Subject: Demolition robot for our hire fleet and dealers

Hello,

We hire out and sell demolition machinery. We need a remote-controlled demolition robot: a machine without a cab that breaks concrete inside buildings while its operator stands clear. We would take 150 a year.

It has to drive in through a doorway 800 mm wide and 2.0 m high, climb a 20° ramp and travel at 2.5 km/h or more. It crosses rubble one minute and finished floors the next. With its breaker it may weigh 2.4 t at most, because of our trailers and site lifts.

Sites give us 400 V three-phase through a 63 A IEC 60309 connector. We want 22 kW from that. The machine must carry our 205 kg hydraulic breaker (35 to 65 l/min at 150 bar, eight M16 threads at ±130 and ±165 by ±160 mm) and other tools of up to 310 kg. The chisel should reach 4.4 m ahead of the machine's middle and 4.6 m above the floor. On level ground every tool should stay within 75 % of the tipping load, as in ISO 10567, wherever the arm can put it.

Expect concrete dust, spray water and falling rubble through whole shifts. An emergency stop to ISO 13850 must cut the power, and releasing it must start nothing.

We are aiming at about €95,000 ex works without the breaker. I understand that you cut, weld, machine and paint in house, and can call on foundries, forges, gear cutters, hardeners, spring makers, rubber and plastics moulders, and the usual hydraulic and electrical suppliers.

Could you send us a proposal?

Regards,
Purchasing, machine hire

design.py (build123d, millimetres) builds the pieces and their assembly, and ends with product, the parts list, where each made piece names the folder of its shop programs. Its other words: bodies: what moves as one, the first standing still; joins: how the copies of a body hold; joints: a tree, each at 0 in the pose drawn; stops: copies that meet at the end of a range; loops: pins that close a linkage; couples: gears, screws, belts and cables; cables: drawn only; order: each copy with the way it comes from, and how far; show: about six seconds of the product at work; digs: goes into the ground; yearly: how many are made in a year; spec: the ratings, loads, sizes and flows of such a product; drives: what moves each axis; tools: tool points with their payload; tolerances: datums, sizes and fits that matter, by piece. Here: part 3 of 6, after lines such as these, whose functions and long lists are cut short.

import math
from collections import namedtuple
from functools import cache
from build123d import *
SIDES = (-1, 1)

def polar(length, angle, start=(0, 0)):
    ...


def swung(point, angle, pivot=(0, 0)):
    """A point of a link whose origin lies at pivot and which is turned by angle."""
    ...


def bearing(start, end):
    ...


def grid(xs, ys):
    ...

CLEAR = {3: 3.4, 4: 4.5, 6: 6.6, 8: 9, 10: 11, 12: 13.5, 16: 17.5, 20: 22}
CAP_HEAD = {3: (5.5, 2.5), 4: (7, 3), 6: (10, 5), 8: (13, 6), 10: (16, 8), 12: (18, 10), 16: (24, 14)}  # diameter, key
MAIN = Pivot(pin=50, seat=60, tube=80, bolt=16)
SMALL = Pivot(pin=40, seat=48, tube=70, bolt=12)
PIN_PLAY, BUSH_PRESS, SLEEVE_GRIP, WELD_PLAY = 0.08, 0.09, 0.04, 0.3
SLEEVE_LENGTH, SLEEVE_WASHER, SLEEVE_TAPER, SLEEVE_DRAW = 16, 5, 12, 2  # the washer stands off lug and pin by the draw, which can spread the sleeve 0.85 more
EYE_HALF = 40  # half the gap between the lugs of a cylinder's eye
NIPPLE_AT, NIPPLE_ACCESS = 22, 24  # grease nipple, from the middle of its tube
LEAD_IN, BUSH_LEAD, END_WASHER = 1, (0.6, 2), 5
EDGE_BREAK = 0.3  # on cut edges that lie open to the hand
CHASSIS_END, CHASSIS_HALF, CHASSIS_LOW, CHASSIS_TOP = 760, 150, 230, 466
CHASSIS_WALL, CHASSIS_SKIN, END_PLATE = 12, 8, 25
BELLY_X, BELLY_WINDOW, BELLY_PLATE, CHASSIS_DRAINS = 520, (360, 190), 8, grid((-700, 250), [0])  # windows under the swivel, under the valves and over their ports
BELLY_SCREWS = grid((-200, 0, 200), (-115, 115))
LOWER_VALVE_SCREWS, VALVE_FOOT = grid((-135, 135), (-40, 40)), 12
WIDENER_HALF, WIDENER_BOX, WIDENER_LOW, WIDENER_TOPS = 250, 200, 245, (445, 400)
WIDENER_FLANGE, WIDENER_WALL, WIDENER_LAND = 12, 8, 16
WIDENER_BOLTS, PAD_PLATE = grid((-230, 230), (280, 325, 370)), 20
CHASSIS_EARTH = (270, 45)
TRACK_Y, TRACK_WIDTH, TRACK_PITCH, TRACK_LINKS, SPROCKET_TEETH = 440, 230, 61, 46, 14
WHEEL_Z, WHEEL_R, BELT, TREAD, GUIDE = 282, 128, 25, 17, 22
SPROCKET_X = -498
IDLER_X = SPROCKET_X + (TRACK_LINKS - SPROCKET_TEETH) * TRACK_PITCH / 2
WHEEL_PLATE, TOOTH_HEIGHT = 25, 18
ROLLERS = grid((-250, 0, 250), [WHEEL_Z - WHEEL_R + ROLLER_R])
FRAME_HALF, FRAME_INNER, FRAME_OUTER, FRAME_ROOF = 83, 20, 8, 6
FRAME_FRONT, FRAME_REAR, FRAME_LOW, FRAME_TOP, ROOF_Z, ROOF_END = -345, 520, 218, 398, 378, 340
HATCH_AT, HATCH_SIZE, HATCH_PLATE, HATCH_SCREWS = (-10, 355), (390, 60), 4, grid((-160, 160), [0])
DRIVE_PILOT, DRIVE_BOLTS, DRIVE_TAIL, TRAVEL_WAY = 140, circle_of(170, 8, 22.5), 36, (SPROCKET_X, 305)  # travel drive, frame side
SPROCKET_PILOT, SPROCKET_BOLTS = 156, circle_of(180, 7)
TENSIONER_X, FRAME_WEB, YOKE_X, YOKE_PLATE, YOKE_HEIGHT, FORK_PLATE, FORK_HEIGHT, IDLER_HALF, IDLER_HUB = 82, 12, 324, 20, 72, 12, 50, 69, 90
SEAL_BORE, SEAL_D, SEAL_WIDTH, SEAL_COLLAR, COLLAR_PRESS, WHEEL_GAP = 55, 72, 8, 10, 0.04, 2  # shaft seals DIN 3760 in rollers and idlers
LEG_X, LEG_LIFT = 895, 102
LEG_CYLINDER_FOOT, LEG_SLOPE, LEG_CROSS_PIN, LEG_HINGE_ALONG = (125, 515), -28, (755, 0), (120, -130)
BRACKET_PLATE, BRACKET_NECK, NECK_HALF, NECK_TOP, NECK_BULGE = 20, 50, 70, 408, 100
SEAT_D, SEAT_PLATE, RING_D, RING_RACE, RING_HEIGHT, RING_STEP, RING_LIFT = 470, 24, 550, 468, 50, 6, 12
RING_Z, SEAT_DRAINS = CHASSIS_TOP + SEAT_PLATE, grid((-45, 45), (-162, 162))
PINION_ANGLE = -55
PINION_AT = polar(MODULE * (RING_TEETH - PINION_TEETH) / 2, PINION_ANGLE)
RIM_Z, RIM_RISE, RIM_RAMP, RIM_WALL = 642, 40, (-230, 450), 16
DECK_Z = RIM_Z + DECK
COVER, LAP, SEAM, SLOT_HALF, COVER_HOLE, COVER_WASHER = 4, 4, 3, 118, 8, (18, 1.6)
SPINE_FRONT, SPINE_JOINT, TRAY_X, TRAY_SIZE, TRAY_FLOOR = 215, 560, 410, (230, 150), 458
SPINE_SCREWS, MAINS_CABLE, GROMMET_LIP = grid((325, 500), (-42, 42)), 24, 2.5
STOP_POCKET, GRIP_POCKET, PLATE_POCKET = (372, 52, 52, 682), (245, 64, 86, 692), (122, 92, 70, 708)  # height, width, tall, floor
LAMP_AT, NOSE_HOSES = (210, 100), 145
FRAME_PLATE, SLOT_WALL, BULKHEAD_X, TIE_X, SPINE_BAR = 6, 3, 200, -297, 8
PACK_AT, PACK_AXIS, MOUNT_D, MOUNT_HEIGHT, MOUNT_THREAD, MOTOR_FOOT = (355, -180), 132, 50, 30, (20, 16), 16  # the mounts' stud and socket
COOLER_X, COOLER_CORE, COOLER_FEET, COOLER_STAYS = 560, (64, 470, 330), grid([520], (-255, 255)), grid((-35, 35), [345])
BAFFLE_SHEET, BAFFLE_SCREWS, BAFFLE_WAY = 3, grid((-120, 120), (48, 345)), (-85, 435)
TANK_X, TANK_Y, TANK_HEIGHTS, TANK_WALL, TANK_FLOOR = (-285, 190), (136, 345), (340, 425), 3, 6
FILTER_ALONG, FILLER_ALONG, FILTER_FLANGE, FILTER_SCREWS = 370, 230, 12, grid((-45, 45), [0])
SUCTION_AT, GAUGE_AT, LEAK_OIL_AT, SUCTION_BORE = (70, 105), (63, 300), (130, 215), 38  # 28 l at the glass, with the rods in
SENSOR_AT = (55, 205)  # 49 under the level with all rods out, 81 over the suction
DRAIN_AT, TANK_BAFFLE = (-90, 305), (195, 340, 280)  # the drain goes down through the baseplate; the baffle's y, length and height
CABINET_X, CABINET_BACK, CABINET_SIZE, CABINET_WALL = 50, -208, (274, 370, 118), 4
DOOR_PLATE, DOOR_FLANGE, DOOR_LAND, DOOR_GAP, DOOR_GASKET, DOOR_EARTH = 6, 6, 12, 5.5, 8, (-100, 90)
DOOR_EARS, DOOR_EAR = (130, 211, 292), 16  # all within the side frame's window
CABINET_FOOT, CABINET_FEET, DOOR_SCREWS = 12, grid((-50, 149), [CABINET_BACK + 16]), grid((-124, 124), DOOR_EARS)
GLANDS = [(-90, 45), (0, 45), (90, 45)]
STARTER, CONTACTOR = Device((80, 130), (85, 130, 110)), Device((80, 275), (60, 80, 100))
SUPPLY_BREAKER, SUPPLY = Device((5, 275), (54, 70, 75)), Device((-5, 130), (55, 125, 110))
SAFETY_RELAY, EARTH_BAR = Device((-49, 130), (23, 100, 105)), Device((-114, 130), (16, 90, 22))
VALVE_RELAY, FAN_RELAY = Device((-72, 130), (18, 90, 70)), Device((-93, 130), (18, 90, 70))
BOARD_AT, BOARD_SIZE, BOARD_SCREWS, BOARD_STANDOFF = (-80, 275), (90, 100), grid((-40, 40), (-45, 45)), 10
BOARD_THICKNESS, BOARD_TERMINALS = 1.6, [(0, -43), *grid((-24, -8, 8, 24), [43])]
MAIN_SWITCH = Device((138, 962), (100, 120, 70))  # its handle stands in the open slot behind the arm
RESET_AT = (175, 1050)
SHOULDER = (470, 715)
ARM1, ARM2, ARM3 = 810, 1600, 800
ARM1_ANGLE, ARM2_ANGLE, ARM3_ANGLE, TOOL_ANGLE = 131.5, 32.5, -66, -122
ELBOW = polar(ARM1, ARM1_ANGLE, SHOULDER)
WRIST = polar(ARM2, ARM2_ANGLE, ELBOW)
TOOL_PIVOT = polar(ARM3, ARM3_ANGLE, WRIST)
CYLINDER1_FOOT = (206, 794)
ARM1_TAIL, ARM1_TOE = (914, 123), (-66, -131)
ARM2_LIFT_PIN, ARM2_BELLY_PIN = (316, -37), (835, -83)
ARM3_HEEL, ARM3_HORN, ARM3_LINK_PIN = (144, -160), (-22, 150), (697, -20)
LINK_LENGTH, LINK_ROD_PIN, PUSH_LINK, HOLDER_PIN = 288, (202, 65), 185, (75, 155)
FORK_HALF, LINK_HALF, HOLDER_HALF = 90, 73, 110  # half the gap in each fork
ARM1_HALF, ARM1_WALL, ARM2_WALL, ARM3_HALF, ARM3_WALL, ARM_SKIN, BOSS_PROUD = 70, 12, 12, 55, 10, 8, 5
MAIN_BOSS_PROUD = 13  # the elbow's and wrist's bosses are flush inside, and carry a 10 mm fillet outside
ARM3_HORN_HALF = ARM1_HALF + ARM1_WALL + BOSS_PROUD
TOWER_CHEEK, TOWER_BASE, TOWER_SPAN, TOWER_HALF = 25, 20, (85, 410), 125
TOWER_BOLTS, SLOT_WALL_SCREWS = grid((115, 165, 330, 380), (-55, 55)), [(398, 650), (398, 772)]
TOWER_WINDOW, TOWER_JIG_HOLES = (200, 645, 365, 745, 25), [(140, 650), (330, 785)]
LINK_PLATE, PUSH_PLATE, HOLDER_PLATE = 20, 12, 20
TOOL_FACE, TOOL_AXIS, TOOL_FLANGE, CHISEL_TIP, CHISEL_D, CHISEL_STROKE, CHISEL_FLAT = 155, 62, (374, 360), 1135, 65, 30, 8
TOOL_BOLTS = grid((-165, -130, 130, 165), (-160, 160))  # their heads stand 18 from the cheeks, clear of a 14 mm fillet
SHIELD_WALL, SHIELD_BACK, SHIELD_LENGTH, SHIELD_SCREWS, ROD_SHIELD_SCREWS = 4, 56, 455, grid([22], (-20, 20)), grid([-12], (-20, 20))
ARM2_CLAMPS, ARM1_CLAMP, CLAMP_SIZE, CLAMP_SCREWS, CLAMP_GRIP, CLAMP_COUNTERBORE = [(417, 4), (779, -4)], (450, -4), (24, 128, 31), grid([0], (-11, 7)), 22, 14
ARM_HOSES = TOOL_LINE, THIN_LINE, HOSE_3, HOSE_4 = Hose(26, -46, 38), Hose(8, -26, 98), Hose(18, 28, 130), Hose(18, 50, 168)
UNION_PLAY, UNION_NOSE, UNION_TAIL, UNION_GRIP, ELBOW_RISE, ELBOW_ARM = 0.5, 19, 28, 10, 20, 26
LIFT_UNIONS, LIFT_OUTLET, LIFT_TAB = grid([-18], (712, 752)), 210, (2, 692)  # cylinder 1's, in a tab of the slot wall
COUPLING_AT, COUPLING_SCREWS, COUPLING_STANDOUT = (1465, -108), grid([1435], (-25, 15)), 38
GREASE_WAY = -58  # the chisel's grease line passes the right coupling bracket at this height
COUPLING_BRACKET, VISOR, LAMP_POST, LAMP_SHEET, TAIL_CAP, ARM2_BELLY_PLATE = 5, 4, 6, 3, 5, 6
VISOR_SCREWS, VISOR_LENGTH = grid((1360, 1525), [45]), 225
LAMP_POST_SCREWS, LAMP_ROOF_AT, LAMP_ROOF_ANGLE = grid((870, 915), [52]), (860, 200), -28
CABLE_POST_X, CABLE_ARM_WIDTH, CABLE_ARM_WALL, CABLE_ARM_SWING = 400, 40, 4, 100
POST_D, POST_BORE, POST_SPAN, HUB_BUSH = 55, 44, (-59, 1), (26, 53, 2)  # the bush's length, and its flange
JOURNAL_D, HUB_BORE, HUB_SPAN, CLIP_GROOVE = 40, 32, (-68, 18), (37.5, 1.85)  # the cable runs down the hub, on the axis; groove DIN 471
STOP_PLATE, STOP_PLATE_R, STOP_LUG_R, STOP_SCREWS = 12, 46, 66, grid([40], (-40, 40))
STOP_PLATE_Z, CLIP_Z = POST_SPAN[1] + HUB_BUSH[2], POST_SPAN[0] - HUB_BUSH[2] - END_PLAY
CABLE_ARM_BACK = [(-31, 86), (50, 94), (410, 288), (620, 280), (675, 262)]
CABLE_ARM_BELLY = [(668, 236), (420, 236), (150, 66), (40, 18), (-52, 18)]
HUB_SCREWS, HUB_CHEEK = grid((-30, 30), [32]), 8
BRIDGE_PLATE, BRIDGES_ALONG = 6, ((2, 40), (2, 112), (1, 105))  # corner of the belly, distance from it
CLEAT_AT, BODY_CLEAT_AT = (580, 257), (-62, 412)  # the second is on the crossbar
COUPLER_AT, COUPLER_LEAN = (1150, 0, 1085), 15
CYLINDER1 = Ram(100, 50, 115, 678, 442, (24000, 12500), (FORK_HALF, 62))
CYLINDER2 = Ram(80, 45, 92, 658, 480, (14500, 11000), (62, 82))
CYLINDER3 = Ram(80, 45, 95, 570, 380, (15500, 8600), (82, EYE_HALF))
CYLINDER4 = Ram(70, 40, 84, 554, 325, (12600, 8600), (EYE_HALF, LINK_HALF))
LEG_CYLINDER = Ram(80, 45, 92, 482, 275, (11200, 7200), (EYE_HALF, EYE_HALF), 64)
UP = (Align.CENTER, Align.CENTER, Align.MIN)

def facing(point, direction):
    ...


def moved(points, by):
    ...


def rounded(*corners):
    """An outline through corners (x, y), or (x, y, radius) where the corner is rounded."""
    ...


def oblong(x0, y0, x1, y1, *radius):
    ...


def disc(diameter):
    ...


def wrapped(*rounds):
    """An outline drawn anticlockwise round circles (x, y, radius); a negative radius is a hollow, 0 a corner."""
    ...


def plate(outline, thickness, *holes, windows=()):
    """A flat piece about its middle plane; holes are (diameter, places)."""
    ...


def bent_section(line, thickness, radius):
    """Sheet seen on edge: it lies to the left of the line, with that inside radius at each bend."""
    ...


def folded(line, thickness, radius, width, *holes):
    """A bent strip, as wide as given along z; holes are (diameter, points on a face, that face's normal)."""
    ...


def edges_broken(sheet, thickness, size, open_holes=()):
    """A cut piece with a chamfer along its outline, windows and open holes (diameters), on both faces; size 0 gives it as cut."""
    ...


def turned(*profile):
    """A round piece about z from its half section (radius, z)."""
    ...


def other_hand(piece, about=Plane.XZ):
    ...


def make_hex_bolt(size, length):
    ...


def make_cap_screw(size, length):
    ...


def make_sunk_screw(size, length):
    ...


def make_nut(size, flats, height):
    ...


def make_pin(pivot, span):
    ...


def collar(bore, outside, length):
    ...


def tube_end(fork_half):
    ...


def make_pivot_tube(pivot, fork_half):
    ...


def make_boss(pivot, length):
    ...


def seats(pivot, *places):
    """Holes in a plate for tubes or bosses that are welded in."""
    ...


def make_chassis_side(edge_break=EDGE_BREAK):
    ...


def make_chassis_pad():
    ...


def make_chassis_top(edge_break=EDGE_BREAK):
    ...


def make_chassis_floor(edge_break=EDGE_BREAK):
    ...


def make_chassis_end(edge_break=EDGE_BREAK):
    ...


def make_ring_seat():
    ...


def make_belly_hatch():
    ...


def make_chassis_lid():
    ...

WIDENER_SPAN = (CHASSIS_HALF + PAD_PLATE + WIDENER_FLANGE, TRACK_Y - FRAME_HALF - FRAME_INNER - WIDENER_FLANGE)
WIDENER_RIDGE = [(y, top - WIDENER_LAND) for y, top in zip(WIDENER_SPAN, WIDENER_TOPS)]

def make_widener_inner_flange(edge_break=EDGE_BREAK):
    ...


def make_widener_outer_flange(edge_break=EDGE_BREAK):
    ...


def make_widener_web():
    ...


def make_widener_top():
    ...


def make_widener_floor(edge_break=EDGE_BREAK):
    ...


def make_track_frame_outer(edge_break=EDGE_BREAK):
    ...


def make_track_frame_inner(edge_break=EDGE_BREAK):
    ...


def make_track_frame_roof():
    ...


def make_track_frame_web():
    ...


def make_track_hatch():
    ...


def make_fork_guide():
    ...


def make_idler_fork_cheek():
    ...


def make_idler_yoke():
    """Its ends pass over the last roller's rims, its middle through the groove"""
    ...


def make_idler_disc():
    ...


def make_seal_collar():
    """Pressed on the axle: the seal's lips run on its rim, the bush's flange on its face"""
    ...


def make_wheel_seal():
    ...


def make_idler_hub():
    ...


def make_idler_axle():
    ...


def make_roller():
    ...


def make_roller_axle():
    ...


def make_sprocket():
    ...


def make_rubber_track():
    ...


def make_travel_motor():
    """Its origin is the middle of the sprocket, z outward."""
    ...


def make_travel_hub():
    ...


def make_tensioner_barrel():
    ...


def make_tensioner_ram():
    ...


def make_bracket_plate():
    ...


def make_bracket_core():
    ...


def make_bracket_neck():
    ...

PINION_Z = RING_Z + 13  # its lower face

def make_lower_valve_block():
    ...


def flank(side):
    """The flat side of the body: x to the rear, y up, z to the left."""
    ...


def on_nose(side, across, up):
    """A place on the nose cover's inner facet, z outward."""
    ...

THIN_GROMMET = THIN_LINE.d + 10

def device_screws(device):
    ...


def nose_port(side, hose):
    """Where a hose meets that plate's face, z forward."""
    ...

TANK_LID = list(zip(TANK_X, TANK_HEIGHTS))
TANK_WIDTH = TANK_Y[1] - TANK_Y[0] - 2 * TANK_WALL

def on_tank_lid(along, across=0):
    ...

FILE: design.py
# ---------------------------------------------------------------- electrics
DOOR_FACE = CABINET_SIZE[2] - CABINET_WALL + DOOR_FLANGE + DOOR_GAP + DOOR_PLATE
CABINET_DEVICES = (STARTER, CONTACTOR, SUPPLY_BREAKER, SUPPLY, SAFETY_RELAY, VALVE_RELAY, FAN_RELAY, EARTH_BAR)


def make_cabinet_shell():
    """x from the back toward the door, y up, z toward the nose"""
    wide, high, deep = CABINET_SIZE
    return folded([(deep, high), (0, high), (0, 0), (deep, 0)], CABINET_WALL, 8, wide,
                  (4, [(0, y, -x) for device in CABINET_DEVICES for x, y in device_screws(device)], (-1, 0, 0)),
                  (3, [(0, y, -x) for x, y in moved(BOARD_SCREWS, BOARD_AT)], (-1, 0, 0)),
                  (40.5, [(y, high, -x) for x, y in GLANDS], (0, 1, 0)))


def make_cabinet_end():
    _, high, deep = CABINET_SIZE
    return plate(rounded((0, 0, 12), (deep, 0), (deep, high), (0, high, 12)), CABINET_WALL)


def make_cabinet_foot():
    back = CABINET_BACK - CABINET_FEET[0][1]
    return plate(rounded((-13, back), (13, back), (13, 13, 12), (-13, 13, 12)), CABINET_FOOT, (CLEAR[8], [(0, 0)]))


def door_outline():
    half = CABINET_SIZE[0] / 2 + CABINET_WALL
    return oblong(-half, 1, half, CABINET_SIZE[1], 3)


def door_frame(thickness, hole):
    """A band round the door's edge, with an ear at each screw"""
    half = CABINET_SIZE[0] / 2 + CABINET_WALL - DOOR_LAND
    ears = [corner for up in DOOR_EARS for corner in ((half, up - 11, 3), (half - DOOR_EAR, up - 11, 8), (half - DOOR_EAR, up + 11, 8), (half, up + 11, 3))]
    side = [(half, DOOR_LAND + 1, 6), *ears, (half, CABINET_SIZE[1] - DOOR_LAND, 6)]
    return plate(door_outline(), thickness, (hole, DOOR_SCREWS), windows=[rounded(*side, *[(-x, y, r) for x, y, r in side[::-1]])])


def make_cabinet_flange():
    return door_frame(DOOR_FLANGE, 6)


def make_door_gasket():
    return door_frame(DOOR_GASKET, 10)  # squeezed by 31 %, down to the spacers


def make_cabinet_door():
    return plate(door_outline(), DOOR_PLATE, (CLEAR[6], DOOR_SCREWS), (4, [DOOR_EARTH]))  # it lifts out upward, inside the hood's frame


def make_main_switch():
    with BuildPart() as switch:
        add(make_device(MAIN_SWITCH))
        Cylinder(11, 12, align=UP, mode=Mode.SUBTRACT)
    return switch.part


def make_switch_handle():
    """Its origin is on the slot wall's face, through which it screws into the main switch"""
    with BuildPart() as handle:
        add(turned((0, -12), (11, -12), (11, 0), (30, 0), (30, 3), (0, 3)))
        Box(56, 12, 22, align=UP)
    return handle.part


def make_earth_stud(size):
    with BuildPart() as post:
        add(make_nut(size / 2, 1.75 * size, size / 2))
        add(turned((0, -size), (size / 2, -size), (size / 2, 2 * size), (0, 2 * size)))
    return post.part


def make_grommet(hole, wall):
    r, bore = hole / 2, hole / 2 - GROMMET_LIP
    return turned((bore, GROMMET_LIP), (r + 2, GROMMET_LIP), (r + 2, 0), (r, 0), (r, -wall), (r + 1, -wall), (r - 1, -wall - GROMMET_LIP), (bore, -wall - GROMMET_LIP))


def make_device(device):
    """A bought electric unit on two ears, with a step for its terminals at each end"""
    wide, high, deep = device.size
    with BuildPart() as unit:
        Box(min(wide, 40), high + 30, 4, align=UP)
        Box(wide, high, 0.7 * deep, align=UP)
        Box(wide, 0.6 * high, deep, align=UP)
        with Locations(*[(0, s * (high / 2 + 8), 4) for s in SIDES]):
            Hole(CLEAR[4] / 2, 4)
    return unit.part


def make_fuse_board():
    with BuildPart() as board:
        with BuildSketch():
            Rectangle(*BOARD_SIZE)
            with Locations(*BOARD_SCREWS):
                Circle(1.6, mode=Mode.SUBTRACT)
        extrude(amount=BOARD_THICKNESS)
    return board.part


def make_cable_gland():
    return turned((14, -12), (20, -12), (20, 0), (25, 0), (25, 7), (22, 7), (22, 20), (17, 26), (14, 26))


def make_work_lamp():
    with BuildPart() as lamp:
        add(turned((4, -18), (8, -18), (8, 0), (26, 0), (36, 14), (36, 36), (32, 36), (32, 33), (0, 33), (0, 0), (4, 0)))
    return lamp.part


def make_signal_lamp():
    return turned((0, -8), (4, -8), (4, 0), (24, 0), (24, 26), (21, 32), (12, 35), (0, 35))


def make_stop_button():
    return turned((0, -47), (10.9, -47), (10.9, -13), (11, -13), (11, 0), (14.75, 0), (14.75, 11), (9, 11), (9, 20), (20, 20), (20, 30), (17, 36), (10, 39), (0, 39))


def make_reset_button():
    return turned((0, -47), (10.9, -47), (10.9, -13), (11, -13), (11, 0), (14.75, 0), (14.75, 11), (11.25, 11), (11.25, 10), (0, 10))


def make_mains_plug():
    """IEC 60309, 63 A; z runs down the cable."""
    return turned((0, 0), (22, 0), (30, 8), (30, 45), (26, 48), (36, 105), (46, 125), (56, 128), (56, 160), (35, 160), (35, 215), (0, 215))


def make_mains_coupler():
    with BuildPart() as coupler:
        add(turned((35, 160), (45, 160), (45, 215), (50, 218), (50, 240), (38, 250), (28, 330), (32, 333), (32, 375), (22, 385), (0, 385), (0, 215), (35, 215)))
        with Locations(facing((52, 0, 135), (1, 0, -0.15))):
            with Locations((0, 0, 12)):
                Cylinder(46, 16, align=UP)  # the open lid
        with Locations((58, 0, 182)):
            Box(36, 30, 22)
    return coupler.part


# ---------------------------------------------------------------- cable arm
def make_cable_post():
    return collar(POST_BORE, POST_D, POST_SPAN[1] - POST_SPAN[0])


def make_cable_arm_hub():
    (low, top), (groove, width), r, bore = HUB_SPAN, CLIP_GROOVE, (JOURNAL_D - PIN_PLAY) / 2, HUB_BORE / 2
    return turned((bore, low + LEAD_IN), (bore + LEAD_IN, low), (r - LEAD_IN, low), (r, low + LEAD_IN), (r, CLIP_Z - width), (groove / 2, CLIP_Z - width), (groove / 2, CLIP_Z), (r, CLIP_Z),
                  (r, top - LEAD_IN), (r - LEAD_IN, top), (bore + LEAD_IN, top), (bore, top - LEAD_IN))


def make_hub_bush():
    length, flange, thickness = HUB_BUSH
    return turned((JOURNAL_D / 2, thickness), (flange / 2, thickness), (flange / 2, 0), (POST_BORE / 2, 0), (POST_BORE / 2, thickness - length), (JOURNAL_D / 2, thickness - length))


def make_mains_grommet():
    r = HUB_BORE / 2
    return turned((r - 1.5, -12), (r - 0.5, -12), (r + 0.1, -11), (r + 0.1, 0), (r + 2.5, 0), (r + 2.5, 3), (r + 0.5, 3), (r - 1, 2), (r - 1.5, 0))


def make_hub_circlip():
    return plate(disc(49), 1.75, (CLIP_GROOVE[0], [(0, 0)]), (2.5, grid([21], (-5, 5))), windows=[oblong(0, -1.5, 30, 1.5)])


def make_stop_plate():
    """It carries the arm's cheeks; its lug meets a stop screw's head at each end of the swing."""
    screw = STOP_SCREWS[1]
    edge = CABLE_ARM_SWING + bearing((0, 0), screw) + math.degrees(math.asin(CAP_HEAD[12][0] / 2 / math.hypot(*screw)))
    with BuildSketch() as outline:
        Circle(STOP_PLATE_R)
        add(rounded((0, 0), (*polar(STOP_LUG_R, edge), 3), (*polar(STOP_LUG_R, -edge), 3)))
    return plate(outline.sketch, STOP_PLATE, (JOURNAL_D + WELD_PLAY, [(0, 0)]))


def make_cable_arm_side():
    back, belly = CABLE_ARM_BACK, CABLE_ARM_BELLY
    lobe = moved([(20, 0, 3), (18, -12, 4), (-18, -12, 4), (-20, 0, 3)], (CLEAT_AT[0], belly[0][1]))
    outline = rounded((-52, 84, 20), back[1], (*back[2], 24), (*back[3], 24), back[4], belly[0], *lobe, (*belly[1], 40), (*belly[2], 60), (*belly[3], 30), (*belly[4], 15))
    return plate(outline, CABLE_ARM_WALL, (CLEAR[8], HUB_SCREWS), (8, [(150, 105), (290, 185)]), (CLEAR[6], [CLEAT_AT]))


def make_cable_arm_back(edge_break=EDGE_BREAK):
    return edges_broken(folded(CABLE_ARM_BACK[::-1], CABLE_ARM_WALL, 20, CABLE_ARM_WIDTH), CABLE_ARM_WALL, edge_break)


def make_cable_arm_bridge():
    return plate(oblong(-25, -CABLE_ARM_WIDTH / 2, 25, CABLE_ARM_WIDTH / 2), BRIDGE_PLATE, (8, [(0, 0)]))


def make_cable_cleat():
    with BuildPart() as cleat:  # takes the pull of the trailing cable
        Box(30, 34, CABLE_ARM_WIDTH)
        Cylinder(MAINS_CABLE / 2 - 0.5, 30, rotation=(0, 90, 0), mode=Mode.SUBTRACT)
        with Locations(*[facing((0, 0, s * CABLE_ARM_WIDTH / 2), (0, 0, s)) for s in SIDES]):
            Hole(3, 8)
    return cleat.part


def make_cable_arm_cheek():
    return plate(rounded(*grid((-42, 42), [STOP_PLATE_Z + STOP_PLATE]), (42, 76, 5), (-42, 76, 5)), HUB_CHEEK, (CLEAR[8], HUB_SCREWS))


# ---------------------------------------------------------------- arm
def make_tower_base():
    # The arm's lugs are a bolted weldment, because the mill can't bore them on the baseplate
    return plate(oblong(TOWER_SPAN[0], -TOWER_HALF, TOWER_SPAN[1], TOWER_HALF, 10), TOWER_BASE, (CLEAR[16], TOWER_BOLTS))


def make_tower_cheek():
    low = DECK_Z + TOWER_BASE
    outline = wrapped((TOWER_SPAN[0] + 12, low, 0), (TOWER_SPAN[1] - 12, low, 0), (*SHOULDER, 62), (*CYLINDER1_FOOT, 55))
    return plate(outline, TOWER_CHEEK, (MAIN.pin, [SHOULDER]), (SMALL.pin, [CYLINDER1_FOOT]), (8, SLOT_WALL_SCREWS), (CLEAR[8], TOWER_JIG_HOLES), windows=[oblong(*TOWER_WINDOW)])


# The skins lie on both pivot tubes and are welded across them: the arm is a closed box from tube to tube
ARM1_FACE = MAIN.tube / 2 + ARM_SKIN
ARM1_FRONT, ARM1_REAR, TAIL_R1 = grid((0, ARM1), [-ARM1_FACE]), grid((ARM1, 0), [ARM1_FACE]), 50


def make_arm_1_side(edge_break=EDGE_BREAK):
    outline = wrapped((*ARM1_TOE, 48), (110, -142, -90), (720, -252, -200), (ARM1, 0, 64), (*ARM1_TAIL, TAIL_R1), (690, 340, -250), (520, -200, 300), (0, 0, 64))
    side = plate(outline, ARM1_WALL, seats(MAIN, (0, 0), (ARM1, 0)), seats(SMALL, ARM1_TOE, ARM1_TAIL), (8, [swung(p, 180 - ARM1_ANGLE, ARM1_CLAMP) for p in CLAMP_SCREWS]))
    return edges_broken(side, ARM1_WALL, edge_break)


def strip(line, half, *holes):
    return plate(oblong(0, -half, math.dist(*line), half), ARM_SKIN, *holes)


def make_arm_1_front():
    return strip(ARM1_FRONT, ARM1_HALF)


def make_arm_1_rear():
    return strip(ARM1_REAR, ARM1_HALF)


def make_arm_1_tail_cap():
    wall, start, end = TAIL_CAP, -35, 105
    with BuildPart() as cap:
        with BuildSketch():
            with BuildLine():
                for r in (TAIL_R1, TAIL_R1 - wall):
                    CenterArc((0, 0), r, start, end - start)
                for angle, way in ((start, start - 90), (end, end + 90)):
                    outer, inner = polar(TAIL_R1, angle), polar(TAIL_R1 - wall, angle)
                    Polyline(outer, polar(15, way, outer), polar(15, way, inner), inner)
            make_face()
        extrude(amount=ARM1_HALF, both=True)
    return cap.part


ARM2_BACK = [(1505, 71), (1433, 79.5), (150, 111), (78, 92)]
# The belly passes over the eyes of cylinders 2 and 3 and turns up to the back at both ends: the arm is a closed box from fork to fork
ARM2_BELLY = [(90, 86.5), (90, 16), (360, 16), (455, -72), (690, -72), (805, 18), (1395, 18), (1502, 57.5)]


def make_arm_2_side(edge_break=EDGE_BREAK):
    outline = wrapped((0, 0, 68), (295, -40, 60), (400, -285, -200), (620, -386, -300), (*ARM2_BELLY_PIN, 60), (1090, -482, -400), (1440, -450, -400),
                      (ARM2, 0, 62), (1415, -220, 300), (160, 50, 61))
    screws = [point for clamp in ARM2_CLAMPS for point in moved(CLAMP_SCREWS, clamp)] + COUPLING_SCREWS + VISOR_SCREWS + LAMP_POST_SCREWS
    side = plate(outline, ARM2_WALL, seats(MAIN, (0, 0), (ARM2, 0)), seats(SMALL, ARM2_LIFT_PIN, ARM2_BELLY_PIN), (8, screws), windows=[oblong(880, -28, 1000, 6, 16)])
    return edges_broken(side, ARM2_WALL, edge_break)


def make_arm_2_back(edge_break=EDGE_BREAK):
    return edges_broken(folded(ARM2_BACK, ARM_SKIN, 24, 2 * FORK_HALF), ARM_SKIN, edge_break)


def make_arm_2_belly():
    vent = (*polar(35, 0, ARM2_BELLY[3]), 0)
    return folded(ARM2_BELLY, ARM2_BELLY_PLATE, 15, 2 * FORK_HALF, (6, [vent], (0, -1, 0)))


ARM3_BACK = [(750, 38), (70, 76)]
ARM3_BELLY = [(196, -142), (275, -56), (745, -68)]


def make_arm_3_side(edge_break=EDGE_BREAK):
    outline = wrapped((0, 0, 60), (*ARM3_HEEL, 48), (330, -185, -125), (*ARM3_LINK_PIN, 50), (ARM3, 0, 52), (660, 344, -300), (215, 272, -200), (*ARM3_HORN, 48))
    side = plate(outline, ARM3_WALL, seats(MAIN, (0, 0), (ARM3, 0)), seats(SMALL, ARM3_HEEL, ARM3_HORN, ARM3_LINK_PIN))
    return edges_broken(side, ARM3_WALL, edge_break)


def make_arm_3_back():
    return strip(ARM3_BACK, ARM3_HALF, (NIPPLE_ACCESS, [(ARM3_BACK[0][0] - ARM3_LINK_PIN[0], NIPPLE_AT)]))


def make_arm_3_belly():
    return folded(ARM3_BELLY, ARM_SKIN, 125, 2 * ARM3_HALF)


def shield(flank, step, screws, *tongue):
    """One of the two channels that slide on each other over cylinder 4; step is how much larger it is than the inner one."""
    half, back = ARM3_HORN_HALF + 1 + SHIELD_WALL + step, SHIELD_BACK + step
    with BuildPart() as piece:
        extrude(Plane.ZY * bent_section([(half, -100), (half, back), (-half, back), (-half, -100)], SHIELD_WALL, 8), amount=600, both=True)
        extrude(flank, amount=200, both=True, mode=Mode.INTERSECT)
        if tongue:
            extrude(Plane.XZ.offset(-back) * oblong(*tongue), amount=SHIELD_WALL, dir=(0, -1, 0))
        Hole(SMALL.pin / 2 + 6)
        with Locations(*[facing((x, back, z), (0, 1, 0)) for x, z in screws]):
            Hole(CLEAR[8] / 2, SHIELD_WALL)
    return piece.part


def make_barrel_shield(edge_break=EDGE_BREAK):
    flank = rounded((-48, -48, 45), (55, -48, 30), (95, -18, 20), (SHIELD_LENGTH, -18, 5), (SHIELD_LENGTH, 80), (-14, 80), (-14, 40), (-48, 40, 26))
    return edges_broken(shield(flank, 0, SHIELD_SCREWS), SHIELD_WALL, edge_break)


def make_rod_shield(edge_break=EDGE_BREAK):
    flank = rounded((50, -50, 46), (50, 44, 28), (-46, 44), (-46, 80), (-SHIELD_LENGTH, 80), (-SHIELD_LENGTH, -26, 5), (-190, -40, 4), (-185, -18, 4), (-100, -18, 20), (-55, -50, 30))
    return edges_broken(shield(flank, SHIELD_WALL + 2, ROD_SHIELD_SCREWS, -60, -38, 6, 38, 8), SHIELD_WALL, edge_break)


def make_side_link(edge_break=EDGE_BREAK):
    outline = wrapped((0, 0, 46), (108, -42, -58), (LINK_LENGTH, 0, 42), (*LINK_ROD_PIN, 44), (70, 25, 62))
    link = plate(outline, LINK_PLATE, (SMALL.pin, [(0, 0), LINK_ROD_PIN, (LINK_LENGTH, 0)]))
    return edges_broken(link, LINK_PLATE, edge_break)


def make_push_link_plate():
    return plate(wrapped((0, 0, 47), (PUSH_LINK, 0, 47)), PUSH_PLATE, seats(SMALL, (0, 0), (PUSH_LINK, 0)))


def make_holder_cheek(edge_break=EDGE_BREAK):
    foot = TOOL_FACE - HOLDER_PLATE
    outline = wrapped((0, -8, 68), (foot, -108, 0), (foot, 215, 0), (*HOLDER_PIN, 48), (-5, 100, -30))
    cheek = plate(outline, HOLDER_PLATE, (MAIN.pin, [(0, 0)]), (SMALL.pin, [HOLDER_PIN]), windows=[rounded((45, -45, 10), (112, -50, 10), (112, 110, 10))])
    return edges_broken(cheek, HOLDER_PLATE, edge_break)


def tool_flange(waist):
    """The outline of the tool's flange, drawn in at the sides for the hoses."""
    x, y = TOOL_FLANGE[0] / 2, TOOL_FLANGE[1] / 2
    half = [(x, -y, 15), (x, y, 15), (105, y, 15), (105 - waist, y - waist, 30), (waist - 105, y - waist, 30), (-105, y, 15)]
    return rounded(*half, *[(-a, -b, r) for a, b, r in half])


def make_holder_plate():
    return plate(tool_flange(34), HOLDER_PLATE, (CLEAR[16], TOOL_BOLTS))


def make_breaker_body():
    """z runs from the flange toward the chisel; the accumulator faces -x."""
    y = TOOL_FLANGE[1] / 2
    sections = [(28, 165, 125, 30), (75, 112, 100, 30), (200, 96, 94, 30), (480, 88, 88, 28), (640, 84, 86, 28)]  # z, half sizes, corner
    with BuildPart() as body:
        extrude(tool_flange(45), amount=28)
        loft([Pos(0, 0, z) * oblong(-a, -b, a, b, r) for z, a, b, r in sections], ruled=True)
        for s in SIDES:
            extrude(Plane.YZ.offset(s * 112) * rounded((-y + 5, 27), (y - 5, 27), (85, 95), (-85, 95)), amount=9, both=True)  # flange ribs
        loft([Pos(0, 0, z) * oblong(-a, -b, a, b, 26) for z, a, b in ((625, 80, 82), (660, 102, 98), (725, 102, 98), (740, 90, 86))], ruled=True)  # nose
        add(turned((0, 735), (62, 735), (62, 780), (54, 790), (0, 790)))
        with Locations(facing((-60, 0, 160), (-1, 0, 0))):
            Cylinder(92, 68, align=UP)
            Cylinder(80, 86, align=UP)  # accumulator cover
            with PolarLocations(66, 10):
                Cylinder(6, 90, align=UP)
        extrude(Plane.YZ.offset(-70) * oblong(-58, 240, 58, 480, 14), amount=-42, taper=10)  # valve housing
        for across in (-36, 0, 36):
            extrude(Plane.YZ.offset(-75) * oblong(across - 9, 500, across + 9, 650, 6), amount=-22)  # wear ribs
        extrude(Plane.XZ * wrapped((-35, 135, 30), (45, 150, 34), (0, 215, 28)), amount=132, both=True)  # port blocks
        with Locations(*[facing((a, s * 132, z), (0, s, 0)) for s in SIDES for a, z in ((-35, 135), (45, 150), (0, 210))]):
            Hole(9, 6)
        with Locations(*[facing((-40, s * 90, 550), (0, s, 0)) for s in SIDES]):
            Hole(17, 16)  # chisel retainer
        r = CHISEL_D / 2 + 0.1
        add(turned((0, 520 - CHISEL_STROKE), (r + 8, 520 - CHISEL_STROKE), (r + 8, 560), (r, 560), (r, 790), (0, 790)), mode=Mode.SUBTRACT)
        extrude(Plane.XZ * oblong(-r - 5, 570, CHISEL_FLAT - r, 610), amount=r, both=True)  # retainer bar
        with Locations(*[facing((a, b, 0), (0, 0, -1)) for a, b in TOOL_BOLTS]):
            Hole(8, 28)
    return body.part


def make_chisel():
    r = CHISEL_D / 2
    with BuildPart() as chisel:
        add(turned((0, 520), (r + 7, 520), (r + 7, 560), (r, 560), (r, CHISEL_TIP - 120), (3, CHISEL_TIP), (0, CHISEL_TIP)))
        extrude(Plane.XZ * oblong(-r - 5, 565, CHISEL_FLAT - r, 615 + CHISEL_STROKE), amount=r, both=True, mode=Mode.SUBTRACT)  # flat for the retainer
    return chisel.part


def make_hose_clamp():
    """A block with a groove for each hose; z is out from the arm."""
    with BuildPart() as clamp:
        Box(*CLAMP_SIZE, align=UP)
        with BuildSketch(Plane.YZ):
            for hose in ARM_HOSES:
                with Locations((hose.across, 0)):
                    SlotOverall(2 * hose.d, hose.d, rotation=90)
        extrude(amount=CLAMP_SIZE[0] / 2, both=True, mode=Mode.SUBTRACT)
        with Locations(*[(x, y, CLAMP_SIZE[2]) for x, y in CLAMP_SCREWS]):
            CounterBoreHole(CLEAR[8] / 2, CLAMP_COUNTERBORE / 2, CLAMP_SIZE[2] - CLAMP_GRIP)
    return clamp.part


def coupling_bracket():
    """An angle: x along the arm from the coupling's seat, y out from the arm's side, z down."""
    x0, y0 = COUPLING_AT
    middle = (y0 - 28 + COUPLING_SCREWS[1][1] + 13) / 2
    with BuildPart() as bracket:
        with Locations((0, 0, y0 - middle)):
            add(folded([(-48, 0), (0, 0), (0, COUPLING_STANDOUT + 28)], COUPLING_BRACKET, 10, 2 * (middle - y0 + 28)))
        with Locations(*[facing((x - x0, 0, y0 - y), (0, -1, 0)) for x, y in COUPLING_SCREWS]):
            Hole(CLEAR[8] / 2, COUPLING_BRACKET)
        with Locations(facing((0, COUPLING_STANDOUT, 0), (1, 0, 0))):
            Hole(12.25, COUPLING_BRACKET)
    return bracket.part

def make_right_coupling_bracket():
    with BuildPart() as bracket:
        add(coupling_bracket())
        with Locations(facing((0, COUPLING_STANDOUT, COUPLING_AT[1] - GREASE_WAY), (1, 0, 0))):
            Hole(THIN_GROMMET / 2, COUPLING_BRACKET)
    return bracket.part


def make_left_coupling_bracket():
    return other_hand(coupling_bracket())


def make_tool_coupling():
    return turned((8, -40), (12, -40), (12, 0), (19, 0), (19, 20), (16, 22), (16, 55), (23, 58), (23, 130), (18, 134), (18, 160), (20, 160), (20, 180), (16, 182), (16, 215), (8, 215))


def make_hose_end():
    with BuildPart() as end:
        add(make_nut(24, 32, 18))
        add(turned((8, 0), (13, 0), (13, -10), (17, -12), (17, -60), (8, -60)))
    return end.part


def make_coupling_visor():
    """x out from the arm's side, y up from its screws, z along the arm."""
    spread = (VISOR_SCREWS[1][0] - VISOR_SCREWS[0][0]) / 2
    return folded([(62, 24), (0, 36), (0, -14)], VISOR, 8, VISOR_LENGTH, (CLEAR[8], [(0, 0, s * spread) for s in SIDES], (-1, 0, 0)))


def make_lamp_post():
    (front, rear), edge = [polar(s * 40, LAMP_ROOF_ANGLE, LAMP_ROOF_AT) for s in (1, -1)], LAMP_POST_SCREWS[0][1]
    return plate(rounded((935, edge - 16, 8), (935, edge + 16, 8), (880, edge + 16, 10), (872, 140, 20), front, rear, (838, 140, 20), (842, edge - 16, 12)), LAMP_POST, (CLEAR[8], LAMP_POST_SCREWS))


def make_lamp_roof():
    return folded([(95, -22), (60, 0), (-60, 0), (-60, -80)], LAMP_SHEET, 6, 200, (16.5, [(-60, -46, 0)], (-1, 0, 0)))


# ---------------------------------------------------------------- where things lie
def at(point, angle=0, z=0):
    return Pos(*point, z) * Rot(0, 0, angle)


def spot(frame, x=0, y=0, z=0):
    return list((frame * Pos(x, y, z)).position)


def way(frame, x, y, z):
    return list(Vector(spot(frame, x, y, z)) - frame.position)


def pair(frame, half):
    """Two places alike, to both sides of a frame's plane."""
    return [frame * Pos(0, 0, s * half) for s in SIDES]


def ends(frame, half, points=((0, 0),)):
    """Places on both sides of a frame's plane, each with z outward."""
    return [frame * Pos(*point, s * half) * Rot(90 - 90 * s, 0, 0) for s in SIDES for point in points]


def on(frame, points, z=0, flip=False):
    return [frame * Pos(*point, z) * Rot(180 * flip, 0, 0) for point in points]


def edgewise(line, thickness):
    """The place of a plate that spans a box section, to the left of a line of its side."""
    return at(line[0], bearing(*line)) * Pos(0, thickness / 2) * Rot(90, 0, 0)


def across(side, x=0):
    """A cross-section of the undercarriage: x outward on that side, y up."""
    return Plane((x, 0, 0), x_dir=(0, side, 0), z_dir=(side, 0, 0)).location


def lengthwise(side, y):
    return Pos(0, side * y, 0) * Rot(90, 0, 0)


def sideways(side, y, points, inward=False):
    return [lengthwise(side, y) * Pos(*point) * Rot(180 * ((side > 0) != inward), 0, 0) for point in points]


GROUND, FORWARD, BODY, ON_DECK, RING = Pos(), Plane((0, 0, 0), x_dir=(-1, 0, 0), z_dir=(0, 1, 0)).location, Pos(0, 0, RIM_Z), Pos(0, 0, DECK_Z), Pos(0, 0, RING_Z)
BELLY, LIDS = Pos(BELLY_X, 0, CHASSIS_LOW), [Pos(BELLY_X, 0, CHASSIS_TOP), Pos(0, 0, CHASSIS_LOW) * Rot(180, 0, 0)]
SPROCKETS = [sideways(s, TRACK_Y, [(SPROCKET_X, WHEEL_Z)])[0] for s in SIDES]
IDLERS = [lengthwise(s, TRACK_Y) * Pos(IDLER_X, WHEEL_Z) for s in SIDES]
ROLLER_PLACES = [place for s in SIDES for place in on(lengthwise(s, TRACK_Y), ROLLERS)]
SIDE_NAMES, LEG_NAMES = ("left", "right"), ("front left leg", "front right leg", "rear left leg", "rear right leg")
BRACKETS = [across(end, end * LEG_X) for end in SIDES]
OUTRIGGERS = [across(s, end * LEG_X) for end in SIDES for s in SIDES]
LEGS = [frame * at(LEG_CYLINDER_FOOT, LEG_SLOPE) for frame in OUTRIGGERS]
SLEW_DRIVE = ON_DECK * at(PINION_AT)
PINION = at(PINION_AT, PINION_ANGLE, PINION_Z)
PACK = Pos(*PACK_AT, DECK_Z + MOUNT_HEIGHT + PACK_AXIS) * Rot(90, 0, 0)
BAFFLE = ON_DECK * across(1, COOLER_X - BAFFLE_SHEET)
TANK = Pos(0, sum(TANK_Y) / 2, DECK_Z + TANK_FLOOR) * Rot(90, 0, 0)
FILTER, FILLER = [TANK * at(on_tank_lid(along)[:2], bearing(*TANK_LID)) * Rot(-90, 0, 0) for along in (FILTER_ALONG, FILLER_ALONG)]
SUCTION, GAUGE, LEAK_OIL, OIL_SENSOR = on(TANK, (SUCTION_AT, GAUGE_AT, LEAK_OIL_AT, SENSOR_AT), TANK_WIDTH / 2 + TANK_WALL)
TANK_DRAIN = ON_DECK * at(DRAIN_AT) * Rot(180, 0, 0)
CABINET = Pos(CABINET_X, CABINET_BACK, DECK_Z) * across(-1)
CABINET_INSIDE = Pos(CABINET_X, 0, DECK_Z) * lengthwise(1, CABINET_BACK - CABINET_WALL)
DOOR = CABINET_INSIDE * Pos(0, 0, DOOR_FACE)
MODULE_WALL = lengthwise(-1, SLOT_HALF)
RESET_BUTTON = MODULE_WALL * at(RESET_AT, 0, -SLOT_WALL) * Rot(180, 0, 0)
GLAND_PLACES = [Pos(CABINET_X + x, CABINET_BACK - y, DECK_Z + CABINET_SIZE[1]) for x, y in GLANDS]
STOP_BUTTON = BODY * facing((STOP_POCKET[3], 0, STOP_POCKET[0]), (1, 0, 0))
LIFT_PORTS = [MODULE_WALL * at(point, 0, -SLOT_WALL) * Rot(180, 0, 0) for point in LIFT_UNIONS]
INNER_ELBOWS = [place * at((0, 0), -LIFT_OUTLET, UNION_NOSE) for place in LIFT_PORTS]
OUTER_ELBOWS = [place * Pos(0, 0, -UNION_TAIL) * Rot(0, 180, 0) for place in LIFT_PORTS]
SMALL_PORTS, LARGE_PORTS, THIN_PORTS = [[BODY * nose_port(s, hose) for s in SIDES for hose in hoses] for hoses in ((HOSE_3, HOSE_4), [TOOL_LINE], [THIN_LINE])]
TRAY = Pos(CABLE_POST_X, 0, RIM_Z + TRAY_FLOOR)
POST = TRAY * Pos(0, 0, sum(POST_SPAN) / 2)
BODY_CLEAT = BODY * across(1, BULKHEAD_X + FRAME_PLATE + SPINE_BAR + CABLE_ARM_WIDTH / 2) * at(BODY_CLEAT_AT)
CABLE_ARM = TRAY * Rot(90, 0, 0)
BRIDGES = [CABLE_ARM * edgewise((CABLE_ARM_BELLY[k], CABLE_ARM_BELLY[k - 1]), BRIDGE_PLATE) * Pos(along, 0) for k, along in BRIDGES_ALONG]
SIGNAL_LAMP = BRIDGES[1] * Pos(0, 0, BRIDGE_PLATE / 2)
COUPLER = Pos(*COUPLER_AT) * Rot(0, 180 - COUPLER_LEAN, 0) * Rot(0, 0, -65)

# The tool linkage, closed in the arm's plane
LINK_PIN, PUSH_PIN = swung(ARM3_LINK_PIN, ARM3_ANGLE, WRIST), swung(HOLDER_PIN, TOOL_ANGLE, TOOL_PIVOT)
DIAGONAL = math.dist(LINK_PIN, PUSH_PIN)
LINK_ANGLE = bearing(LINK_PIN, PUSH_PIN) + math.degrees(math.acos((DIAGONAL ** 2 + LINK_LENGTH ** 2 - PUSH_LINK ** 2) / (2 * DIAGONAL * LINK_LENGTH)))
LINK_TIP = polar(LINK_LENGTH, LINK_ANGLE, LINK_PIN)
ARM_1, ARM_2, ARM_3 = FORWARD * at(SHOULDER, ARM1_ANGLE), FORWARD * at(ELBOW, ARM2_ANGLE), FORWARD * at(WRIST, ARM3_ANGLE)
HOLDER, LINKS, PUSHER = FORWARD * at(TOOL_PIVOT, TOOL_ANGLE), FORWARD * at(LINK_PIN, LINK_ANGLE), FORWARD * at(LINK_TIP, bearing(LINK_TIP, PUSH_PIN))
BREAKER = HOLDER * Pos(TOOL_FACE, TOOL_AXIS) * Plane.YZ.location
ARM1_SIDE, ARM2_SIDE, ARM3_SIDE = ARM1_HALF + ARM1_WALL, FORK_HALF + ARM2_WALL, ARM3_HALF + ARM3_WALL
CLAMP_SEATS = [(ARM_1 * at(ARM1_CLAMP, 180 - ARM1_ANGLE), ARM1_SIDE), *[(ARM_2 * at(point), ARM2_SIDE) for point in ARM2_CLAMPS]]
CLAMPS = [frame * Pos(0, 0, s * half) * Rot(0, 90 - 90 * s, 0) for frame, half in CLAMP_SEATS for s in SIDES]
COUPLINGS = [ARM_2 * at(COUPLING_AT, 0, s * (ARM2_SIDE + COUPLING_STANDOUT)) * Rot(0, 90, 0) for s in SIDES]
GREASE_GUIDE = ARM_2 * Pos(COUPLING_AT[0], GREASE_WAY, ARM2_SIDE + COUPLING_STANDOUT) * Rot(0, 90, 0)
LAMP_ROOF = ARM_2 * at(LAMP_ROOF_AT, LAMP_ROOF_ANGLE, -10) * Pos(0, LAMP_SHEET)
LAMPS = [*[(BODY * on_nose(s, *LAMP_AT), COVER) for s in SIDES], (LAMP_ROOF * facing((-57, -46, 0), (1, 0, 0)), LAMP_SHEET)]

Fitted = namedtuple("Fitted", "ram foot eye")


def fitted(ram, foot, eye, turned_over=False):
    line = at(foot, bearing(foot, eye)) * Rot(180 * turned_over, 0, 0)
    return Fitted(ram, FORWARD * line, FORWARD * line * Pos(math.dist(foot, eye), 0))


CYLINDERS = {
    "cylinder 1": fitted(CYLINDER1, CYLINDER1_FOOT, swung(ARM1_TAIL, ARM1_ANGLE, SHOULDER)),
    "cylinder 2": fitted(CYLINDER2, swung(ARM1_TOE, ARM1_ANGLE, SHOULDER), swung(ARM2_LIFT_PIN, ARM2_ANGLE, ELBOW)),
    "cylinder 3": fitted(CYLINDER3, swung(ARM2_BELLY_PIN, ARM2_ANGLE, ELBOW), swung(ARM3_HEEL, ARM3_ANGLE, WRIST)),
    "cylinder 4": fitted(CYLINDER4, swung(ARM3_HORN, ARM3_ANGLE, WRIST), swung(LINK_ROD_PIN, LINK_ANGLE, LINK_PIN)),
    **{f"{name} cylinder": Fitted(LEG_CYLINDER, leg, leg * at(LEG_CROSS_PIN)) for name, leg in zip(LEG_NAMES, LEGS)},
}

Seat = namedtuple("Seat", "pivot half place")
TOWER_SIDE, LINK_SIDE, HOLDER_SIDE = FORK_HALF + TOWER_CHEEK, LINK_HALF + LINK_PLATE, HOLDER_HALF + HOLDER_PLATE
PINS = {
    "shoulder": Seat(MAIN, TOWER_SIDE, ARM_1),
    "elbow": Seat(MAIN, ARM2_SIDE + MAIN_BOSS_PROUD, ARM_2),
    "wrist": Seat(MAIN, ARM2_SIDE + MAIN_BOSS_PROUD, ARM_3),
    "tool": Seat(MAIN, HOLDER_SIDE, HOLDER),
    "cylinder 1 foot": Seat(SMALL, TOWER_SIDE, CYLINDERS["cylinder 1"].foot),
    "cylinder 1 eye": Seat(SMALL, ARM1_SIDE + BOSS_PROUD, CYLINDERS["cylinder 1"].eye),
    "cylinder 2 foot": Seat(SMALL, ARM1_SIDE + BOSS_PROUD, CYLINDERS["cylinder 2"].foot),
    "cylinder 2 eye": Seat(SMALL, ARM2_SIDE + BOSS_PROUD, CYLINDERS["cylinder 2"].eye),
    "cylinder 3 foot": Seat(SMALL, ARM2_SIDE + BOSS_PROUD, CYLINDERS["cylinder 3"].foot),
    "cylinder 3 eye": Seat(SMALL, ARM3_SIDE + BOSS_PROUD, CYLINDERS["cylinder 3"].eye),
    "cylinder 4 foot": Seat(SMALL, ARM3_HORN_HALF, CYLINDERS["cylinder 4"].foot),
    "cylinder 4 eye": Seat(SMALL, LINK_SIDE, CYLINDERS["cylinder 4"].eye),
    "link": Seat(SMALL, LINK_SIDE, LINKS),
    "link tip": Seat(SMALL, LINK_SIDE, PUSHER),
    "push": Seat(SMALL, HOLDER_SIDE, PUSHER * Pos(PUSH_LINK, 0)),
    **{name: Seat(SMALL, LINK_SIDE, leg * at(LEG_HINGE_ALONG)) for name, leg in zip(LEG_NAMES, LEGS)},
    **{f"{name} cylinder foot": Seat(SMALL, EYE_HALF + BRACKET_PLATE, leg) for name, leg in zip(LEG_NAMES, LEGS)},
    **{f"{name} cylinder eye": Seat(SMALL, ARM3_SIDE + BOSS_PROUD, leg * at(LEG_CROSS_PIN)) for name, leg in zip(LEG_NAMES, LEGS)},
}
FORKS = {"shoulder": FORK_HALF, "elbow": FORK_HALF, "wrist": FORK_HALF, "tool": HOLDER_HALF, "push": HOLDER_HALF, **dict.fromkeys(("link", "link tip", *LEG_NAMES), LINK_HALF)}
NIPPLE_WAYS = {"shoulder": 180, "elbow": 110, "wrist": 180, "tool": -35, "push": 90, "link": 90 + ARM3_ANGLE - LINK_ANGLE, "link tip": 180, **dict.fromkeys(LEG_NAMES, -62)}
TUBES = {name: Seat(PINS[name].pivot, half, PINS[name].place * Rot(0, 0, NIPPLE_WAYS[name] - 90)) for name, half in FORKS.items()}
WHEELS = {**{f"{name} idler": Seat(SMALL, IDLER_HALF - SEAL_COLLAR, place) for name, place in zip(SIDE_NAMES, IDLERS)},
          **{f"roller {k + 1}": Seat(SMALL, FRAME_HALF - SEAL_COLLAR, place) for k, place in enumerate(ROLLER_PLACES)}}
BUSHED = {**TUBES, **WHEELS}
BOSSED = ["elbow", "wrist", "cylinder 1 eye", "cylinder 2 foot", "cylinder 2 eye", "cylinder 3 foot", "cylinder 3 eye", "cylinder 4 foot",
          *LEG_NAMES, *[f"{name} cylinder eye" for name in LEG_NAMES]]
PIN_PIECES = {name: f"Pin {seat.pivot.pin} x {2 * seat.half}" for name, seat in PINS.items()}
TUBE_PIECES = {name: f"Pivot tube {seat.pivot.tube} x {2 * tube_end(seat.half):.0f}" for name, seat in TUBES.items()}
EYE_FORKS = {f"{name} {end}": half for name, cylinder in CYLINDERS.items() for end, half in zip(("foot", "eye"), cylinder.ram.forks)}
BOSS_LENGTHS = {name: PINS[name].half - {**FORKS, **EYE_FORKS}[name] for name in BOSSED}
BOSS_PIECES = {name: f"Boss {PINS[name].pivot.pin} x {length}" for name, length in BOSS_LENGTHS.items()}


def pins(piece):
    return [seat.place * make_pin(seat.pivot, 2 * seat.half) for name, seat in PINS.items() if PIN_PIECES[name] == piece]


def tubes(piece):
    return [seat.place * make_pivot_tube(seat.pivot, seat.half) for name, seat in TUBES.items() if TUBE_PIECES[name] == piece]


def bosses(piece):
    return [place * make_boss(PINS[name].pivot, length) for name, length in BOSS_LENGTHS.items() if BOSS_PIECES[name] == piece
            for place in pair(PINS[name].place, PINS[name].half - length / 2)]


def pin_ends(pivot, beyond=0):
    return [place for seat in PINS.values() if seat.pivot == pivot for place in ends(seat.place, seat.half + SLEEVE_DRAW + beyond)]


def bush_places(pivot):
    return [place for seat in BUSHED.values() if seat.pivot == pivot for place in ends(seat.place, tube_end(seat.half))]


def each(piece, places):
    return [place * piece for place in places]


def both(places):
    """What a function of the side gives, for the left and then the right."""
    return [place for s in SIDES for place in places(s)]


def in_all(frames, places):
    return [frame * place for frame in frames for place in places]


def union_nuts(union, places, wall):
    return each(make_nut(union.thread, union.flats, union.nut), in_all(places, [Pos(0, 0, -wall - union.nut)]))


def flank_screws(points, inset):
    return both(lambda s: on(BODY * flank(s), points, s * inset, flip=s > 0))


def shield_screws(frame, back, points):
    return [frame * facing((x, back, z), (0, 1, 0)) for x, z in points]


if __name__ == "__main__":
    assembly = Compound(children=[
        *each(make_chassis_side(), [lengthwise(s, CHASSIS_HALF - CHASSIS_WALL / 2) for s in SIDES]),  # Chassis side
        *each(make_chassis_pad(), [lengthwise(s, CHASSIS_HALF + PAD_PLATE / 2) for s in SIDES]),  # Chassis pad
        Pos(0, 0, CHASSIS_TOP - CHASSIS_SKIN / 2) * make_chassis_top(),  # Chassis top-1
        Pos(0, 0, CHASSIS_LOW + CHASSIS_SKIN / 2) * make_chassis_floor(),  # Chassis floor-1
        *each(make_chassis_end(), [across(s, s * (CHASSIS_END + END_PLATE / 2)) for s in SIDES]),  # Chassis end
        Pos(0, 0, CHASSIS_TOP + SEAT_PLATE / 2) * make_ring_seat(),  # Ring seat-1
        BELLY * Pos(0, 0, -BELLY_PLATE / 2) * make_belly_hatch(),  # Belly hatch-1
        *each(make_hex_bolt(8, 16), on(BELLY, BELLY_SCREWS, -BELLY_PLATE, flip=True)),  # Belly hatch bolt
        *each(make_chassis_lid(), in_all(LIDS, [Pos(0, 0, BELLY_PLATE / 2)])),  # Chassis lid
        *each(make_hex_bolt(8, 16), in_all(LIDS, on(GROUND, BELLY_SCREWS, BELLY_PLATE))),  # Chassis lid bolt
        at(CHASSIS_EARTH, 0, CHASSIS_LOW + CHASSIS_SKIN) * make_earth_stud(8),  # Chassis earth stud-1
        BELLY * make_lower_valve_block(),  # Lower valve block-1
        *each(make_cap_screw(8, 20), on(BELLY, LOWER_VALVE_SCREWS, VALVE_FOOT)),  # Lower valve screw
        *each(make_widener_inner_flange(), [lengthwise(s, WIDENER_SPAN[0] - WIDENER_FLANGE / 2) for s in SIDES]),  # Widener inner flange
        *each(make_widener_outer_flange(), [lengthwise(s, WIDENER_SPAN[1] + WIDENER_FLANGE / 2) for s in SIDES]),  # Widener outer flange
        *each(make_widener_web(), both(lambda s: pair(across(s), WIDENER_BOX - WIDENER_WALL / 2))),  # Widener web
        *each(make_widener_top(), [across(s) * edgewise(WIDENER_RIDGE, WIDENER_WALL) for s in SIDES]),  # Widener top
        *each(make_widener_floor(), [across(s) * edgewise(grid(WIDENER_SPAN, [WIDENER_LOW + WIDENER_LAND - WIDENER_WALL]), WIDENER_WALL) for s in SIDES]),  # Widener floor
        *each(make_hex_bolt(12, 30), both(lambda s: sideways(s, WIDENER_SPAN[0], WIDENER_BOLTS) + sideways(s, WIDENER_SPAN[1], WIDENER_BOLTS, inward=True))),  # Widener bolt

        *each(make_track_frame_inner(), [lengthwise(s, TRACK_Y - FRAME_HALF - FRAME_INNER / 2) for s in SIDES]),  # Track frame inner
        *each(make_track_frame_outer(), [lengthwise(s, TRACK_Y + FRAME_HALF + FRAME_OUTER / 2) for s in SIDES]),  # Track frame outer
        *each(make_track_frame_roof(), [Pos(0, s * TRACK_Y, ROOF_Z + FRAME_ROOF / 2) for s in SIDES]),  # Track frame roof
        *each(make_track_frame_web(), [Pos(0, s * TRACK_Y) * across(1, TENSIONER_X - FRAME_WEB / 2) for s in SIDES]),  # Track frame web
        *each(make_fork_guide(), in_all(IDLERS, ends(GROUND, FRAME_HALF - FORK_PLATE / 2, grid([-65], [s * (FORK_HEIGHT / 2 + 10.3) for s in SIDES])))),  # Fork guide
        *each(make_track_hatch(), [lengthwise(s, TRACK_Y + FRAME_HALF + FRAME_OUTER + HATCH_PLATE / 2) * at(HATCH_AT) for s in SIDES]),  # Track hatch
        *each(make_hex_bolt(8, 12), both(lambda s: sideways(s, TRACK_Y + FRAME_HALF + FRAME_OUTER + HATCH_PLATE, moved(HATCH_SCREWS, HATCH_AT)))),  # Track hatch bolt
        *each(make_idler_fork_cheek(), in_all(IDLERS, ends(GROUND, IDLER_HALF + FORK_PLATE / 2))),  # Idler fork cheek
        *each(make_idler_yoke(), [Pos(0, s * TRACK_Y, WHEEL_Z) * across(1, YOKE_X + YOKE_PLATE / 2) for s in SIDES]),  # Idler yoke
        *each(make_tensioner_barrel(), [Pos(0, s * TRACK_Y, WHEEL_Z) * across(1, TENSIONER_X) for s in SIDES]),  # Tensioner barrel
        *each(make_tensioner_ram(), [Pos(0, s * TRACK_Y, WHEEL_Z) * across(1, TENSIONER_X) for s in SIDES]),  # Tensioner ram
        *each(make_hex_bolt(16, 35), [Pos(0, s * TRACK_Y, WHEEL_Z) * across(-1, TENSIONER_X - FRAME_WEB) for s in SIDES]),  # Tensioner bolt
        *each(make_sunk_screw(12, 35), [Pos(0, s * TRACK_Y, WHEEL_Z) * across(1, YOKE_X + YOKE_PLATE) for s in SIDES]),  # Yoke screw
        *each(make_idler_disc(), IDLERS),  # Idler disc
        *each(make_idler_hub(), IDLERS),  # Idler hub
        *each(make_idler_axle(), IDLERS),  # Idler axle
        *each(make_sunk_screw(12, 35), in_all(IDLERS, ends(GROUND, IDLER_HALF + FORK_PLATE))),  # Idler screw
        *each(make_roller(), ROLLER_PLACES),  # Roller
        *each(make_roller_axle(), ROLLER_PLACES),  # Roller axle
        *each(make_seal_collar(), [place for seat in WHEELS.values() for place in ends(seat.place, seat.half + SEAL_COLLAR / 2)]),  # Seal collar
        *each(make_wheel_seal(), [place for seat in WHEELS.values() for place in ends(seat.place, seat.half + SEAL_COLLAR - WHEEL_GAP)]),  # Wheel seal
        *each(make_hex_bolt(12, 30), both(lambda s: sideways(s, TRACK_Y + FRAME_HALF + FRAME_OUTER, ROLLERS))),  # Roller bolt
        *each(make_hex_bolt(12, 40), both(lambda s: sideways(s, TRACK_Y - FRAME_HALF - FRAME_INNER, ROLLERS, inward=True))),  # Inner roller bolt
        *each(make_travel_motor(), SPROCKETS),  # Travel motor
        *each(make_travel_hub(), SPROCKETS),  # Travel hub
        *each(make_cap_screw(10, 35), in_all(SPROCKETS, on(GROUND, DRIVE_BOLTS, -FRAME_HALF - FRAME_INNER, flip=True))),  # Travel motor screw
        *each(make_sprocket(), SPROCKETS),  # Sprocket
        *each(make_cap_screw(10, 40), in_all(SPROCKETS, on(GROUND, SPROCKET_BOLTS, WHEEL_PLATE / 2))),  # Sprocket screw
        *each(make_rubber_track(), [lengthwise(s, TRACK_Y) * Pos((SPROCKET_X + IDLER_X) / 2, WHEEL_Z) for s in SIDES]),  # Rubber track

        *each(make_bracket_plate(), in_all(BRACKETS, pair(GROUND, EYE_HALF + BRACKET_PLATE / 2))),  # Bracket plate
        *each(make_bracket_core(), BRACKETS),  # Bracket core
        *each(make_bracket_neck(), in_all(BRACKETS, [Pos(0, 0, -EYE_HALF - BRACKET_PLATE - BRACKET_NECK / 2)])),  # Bracket neck
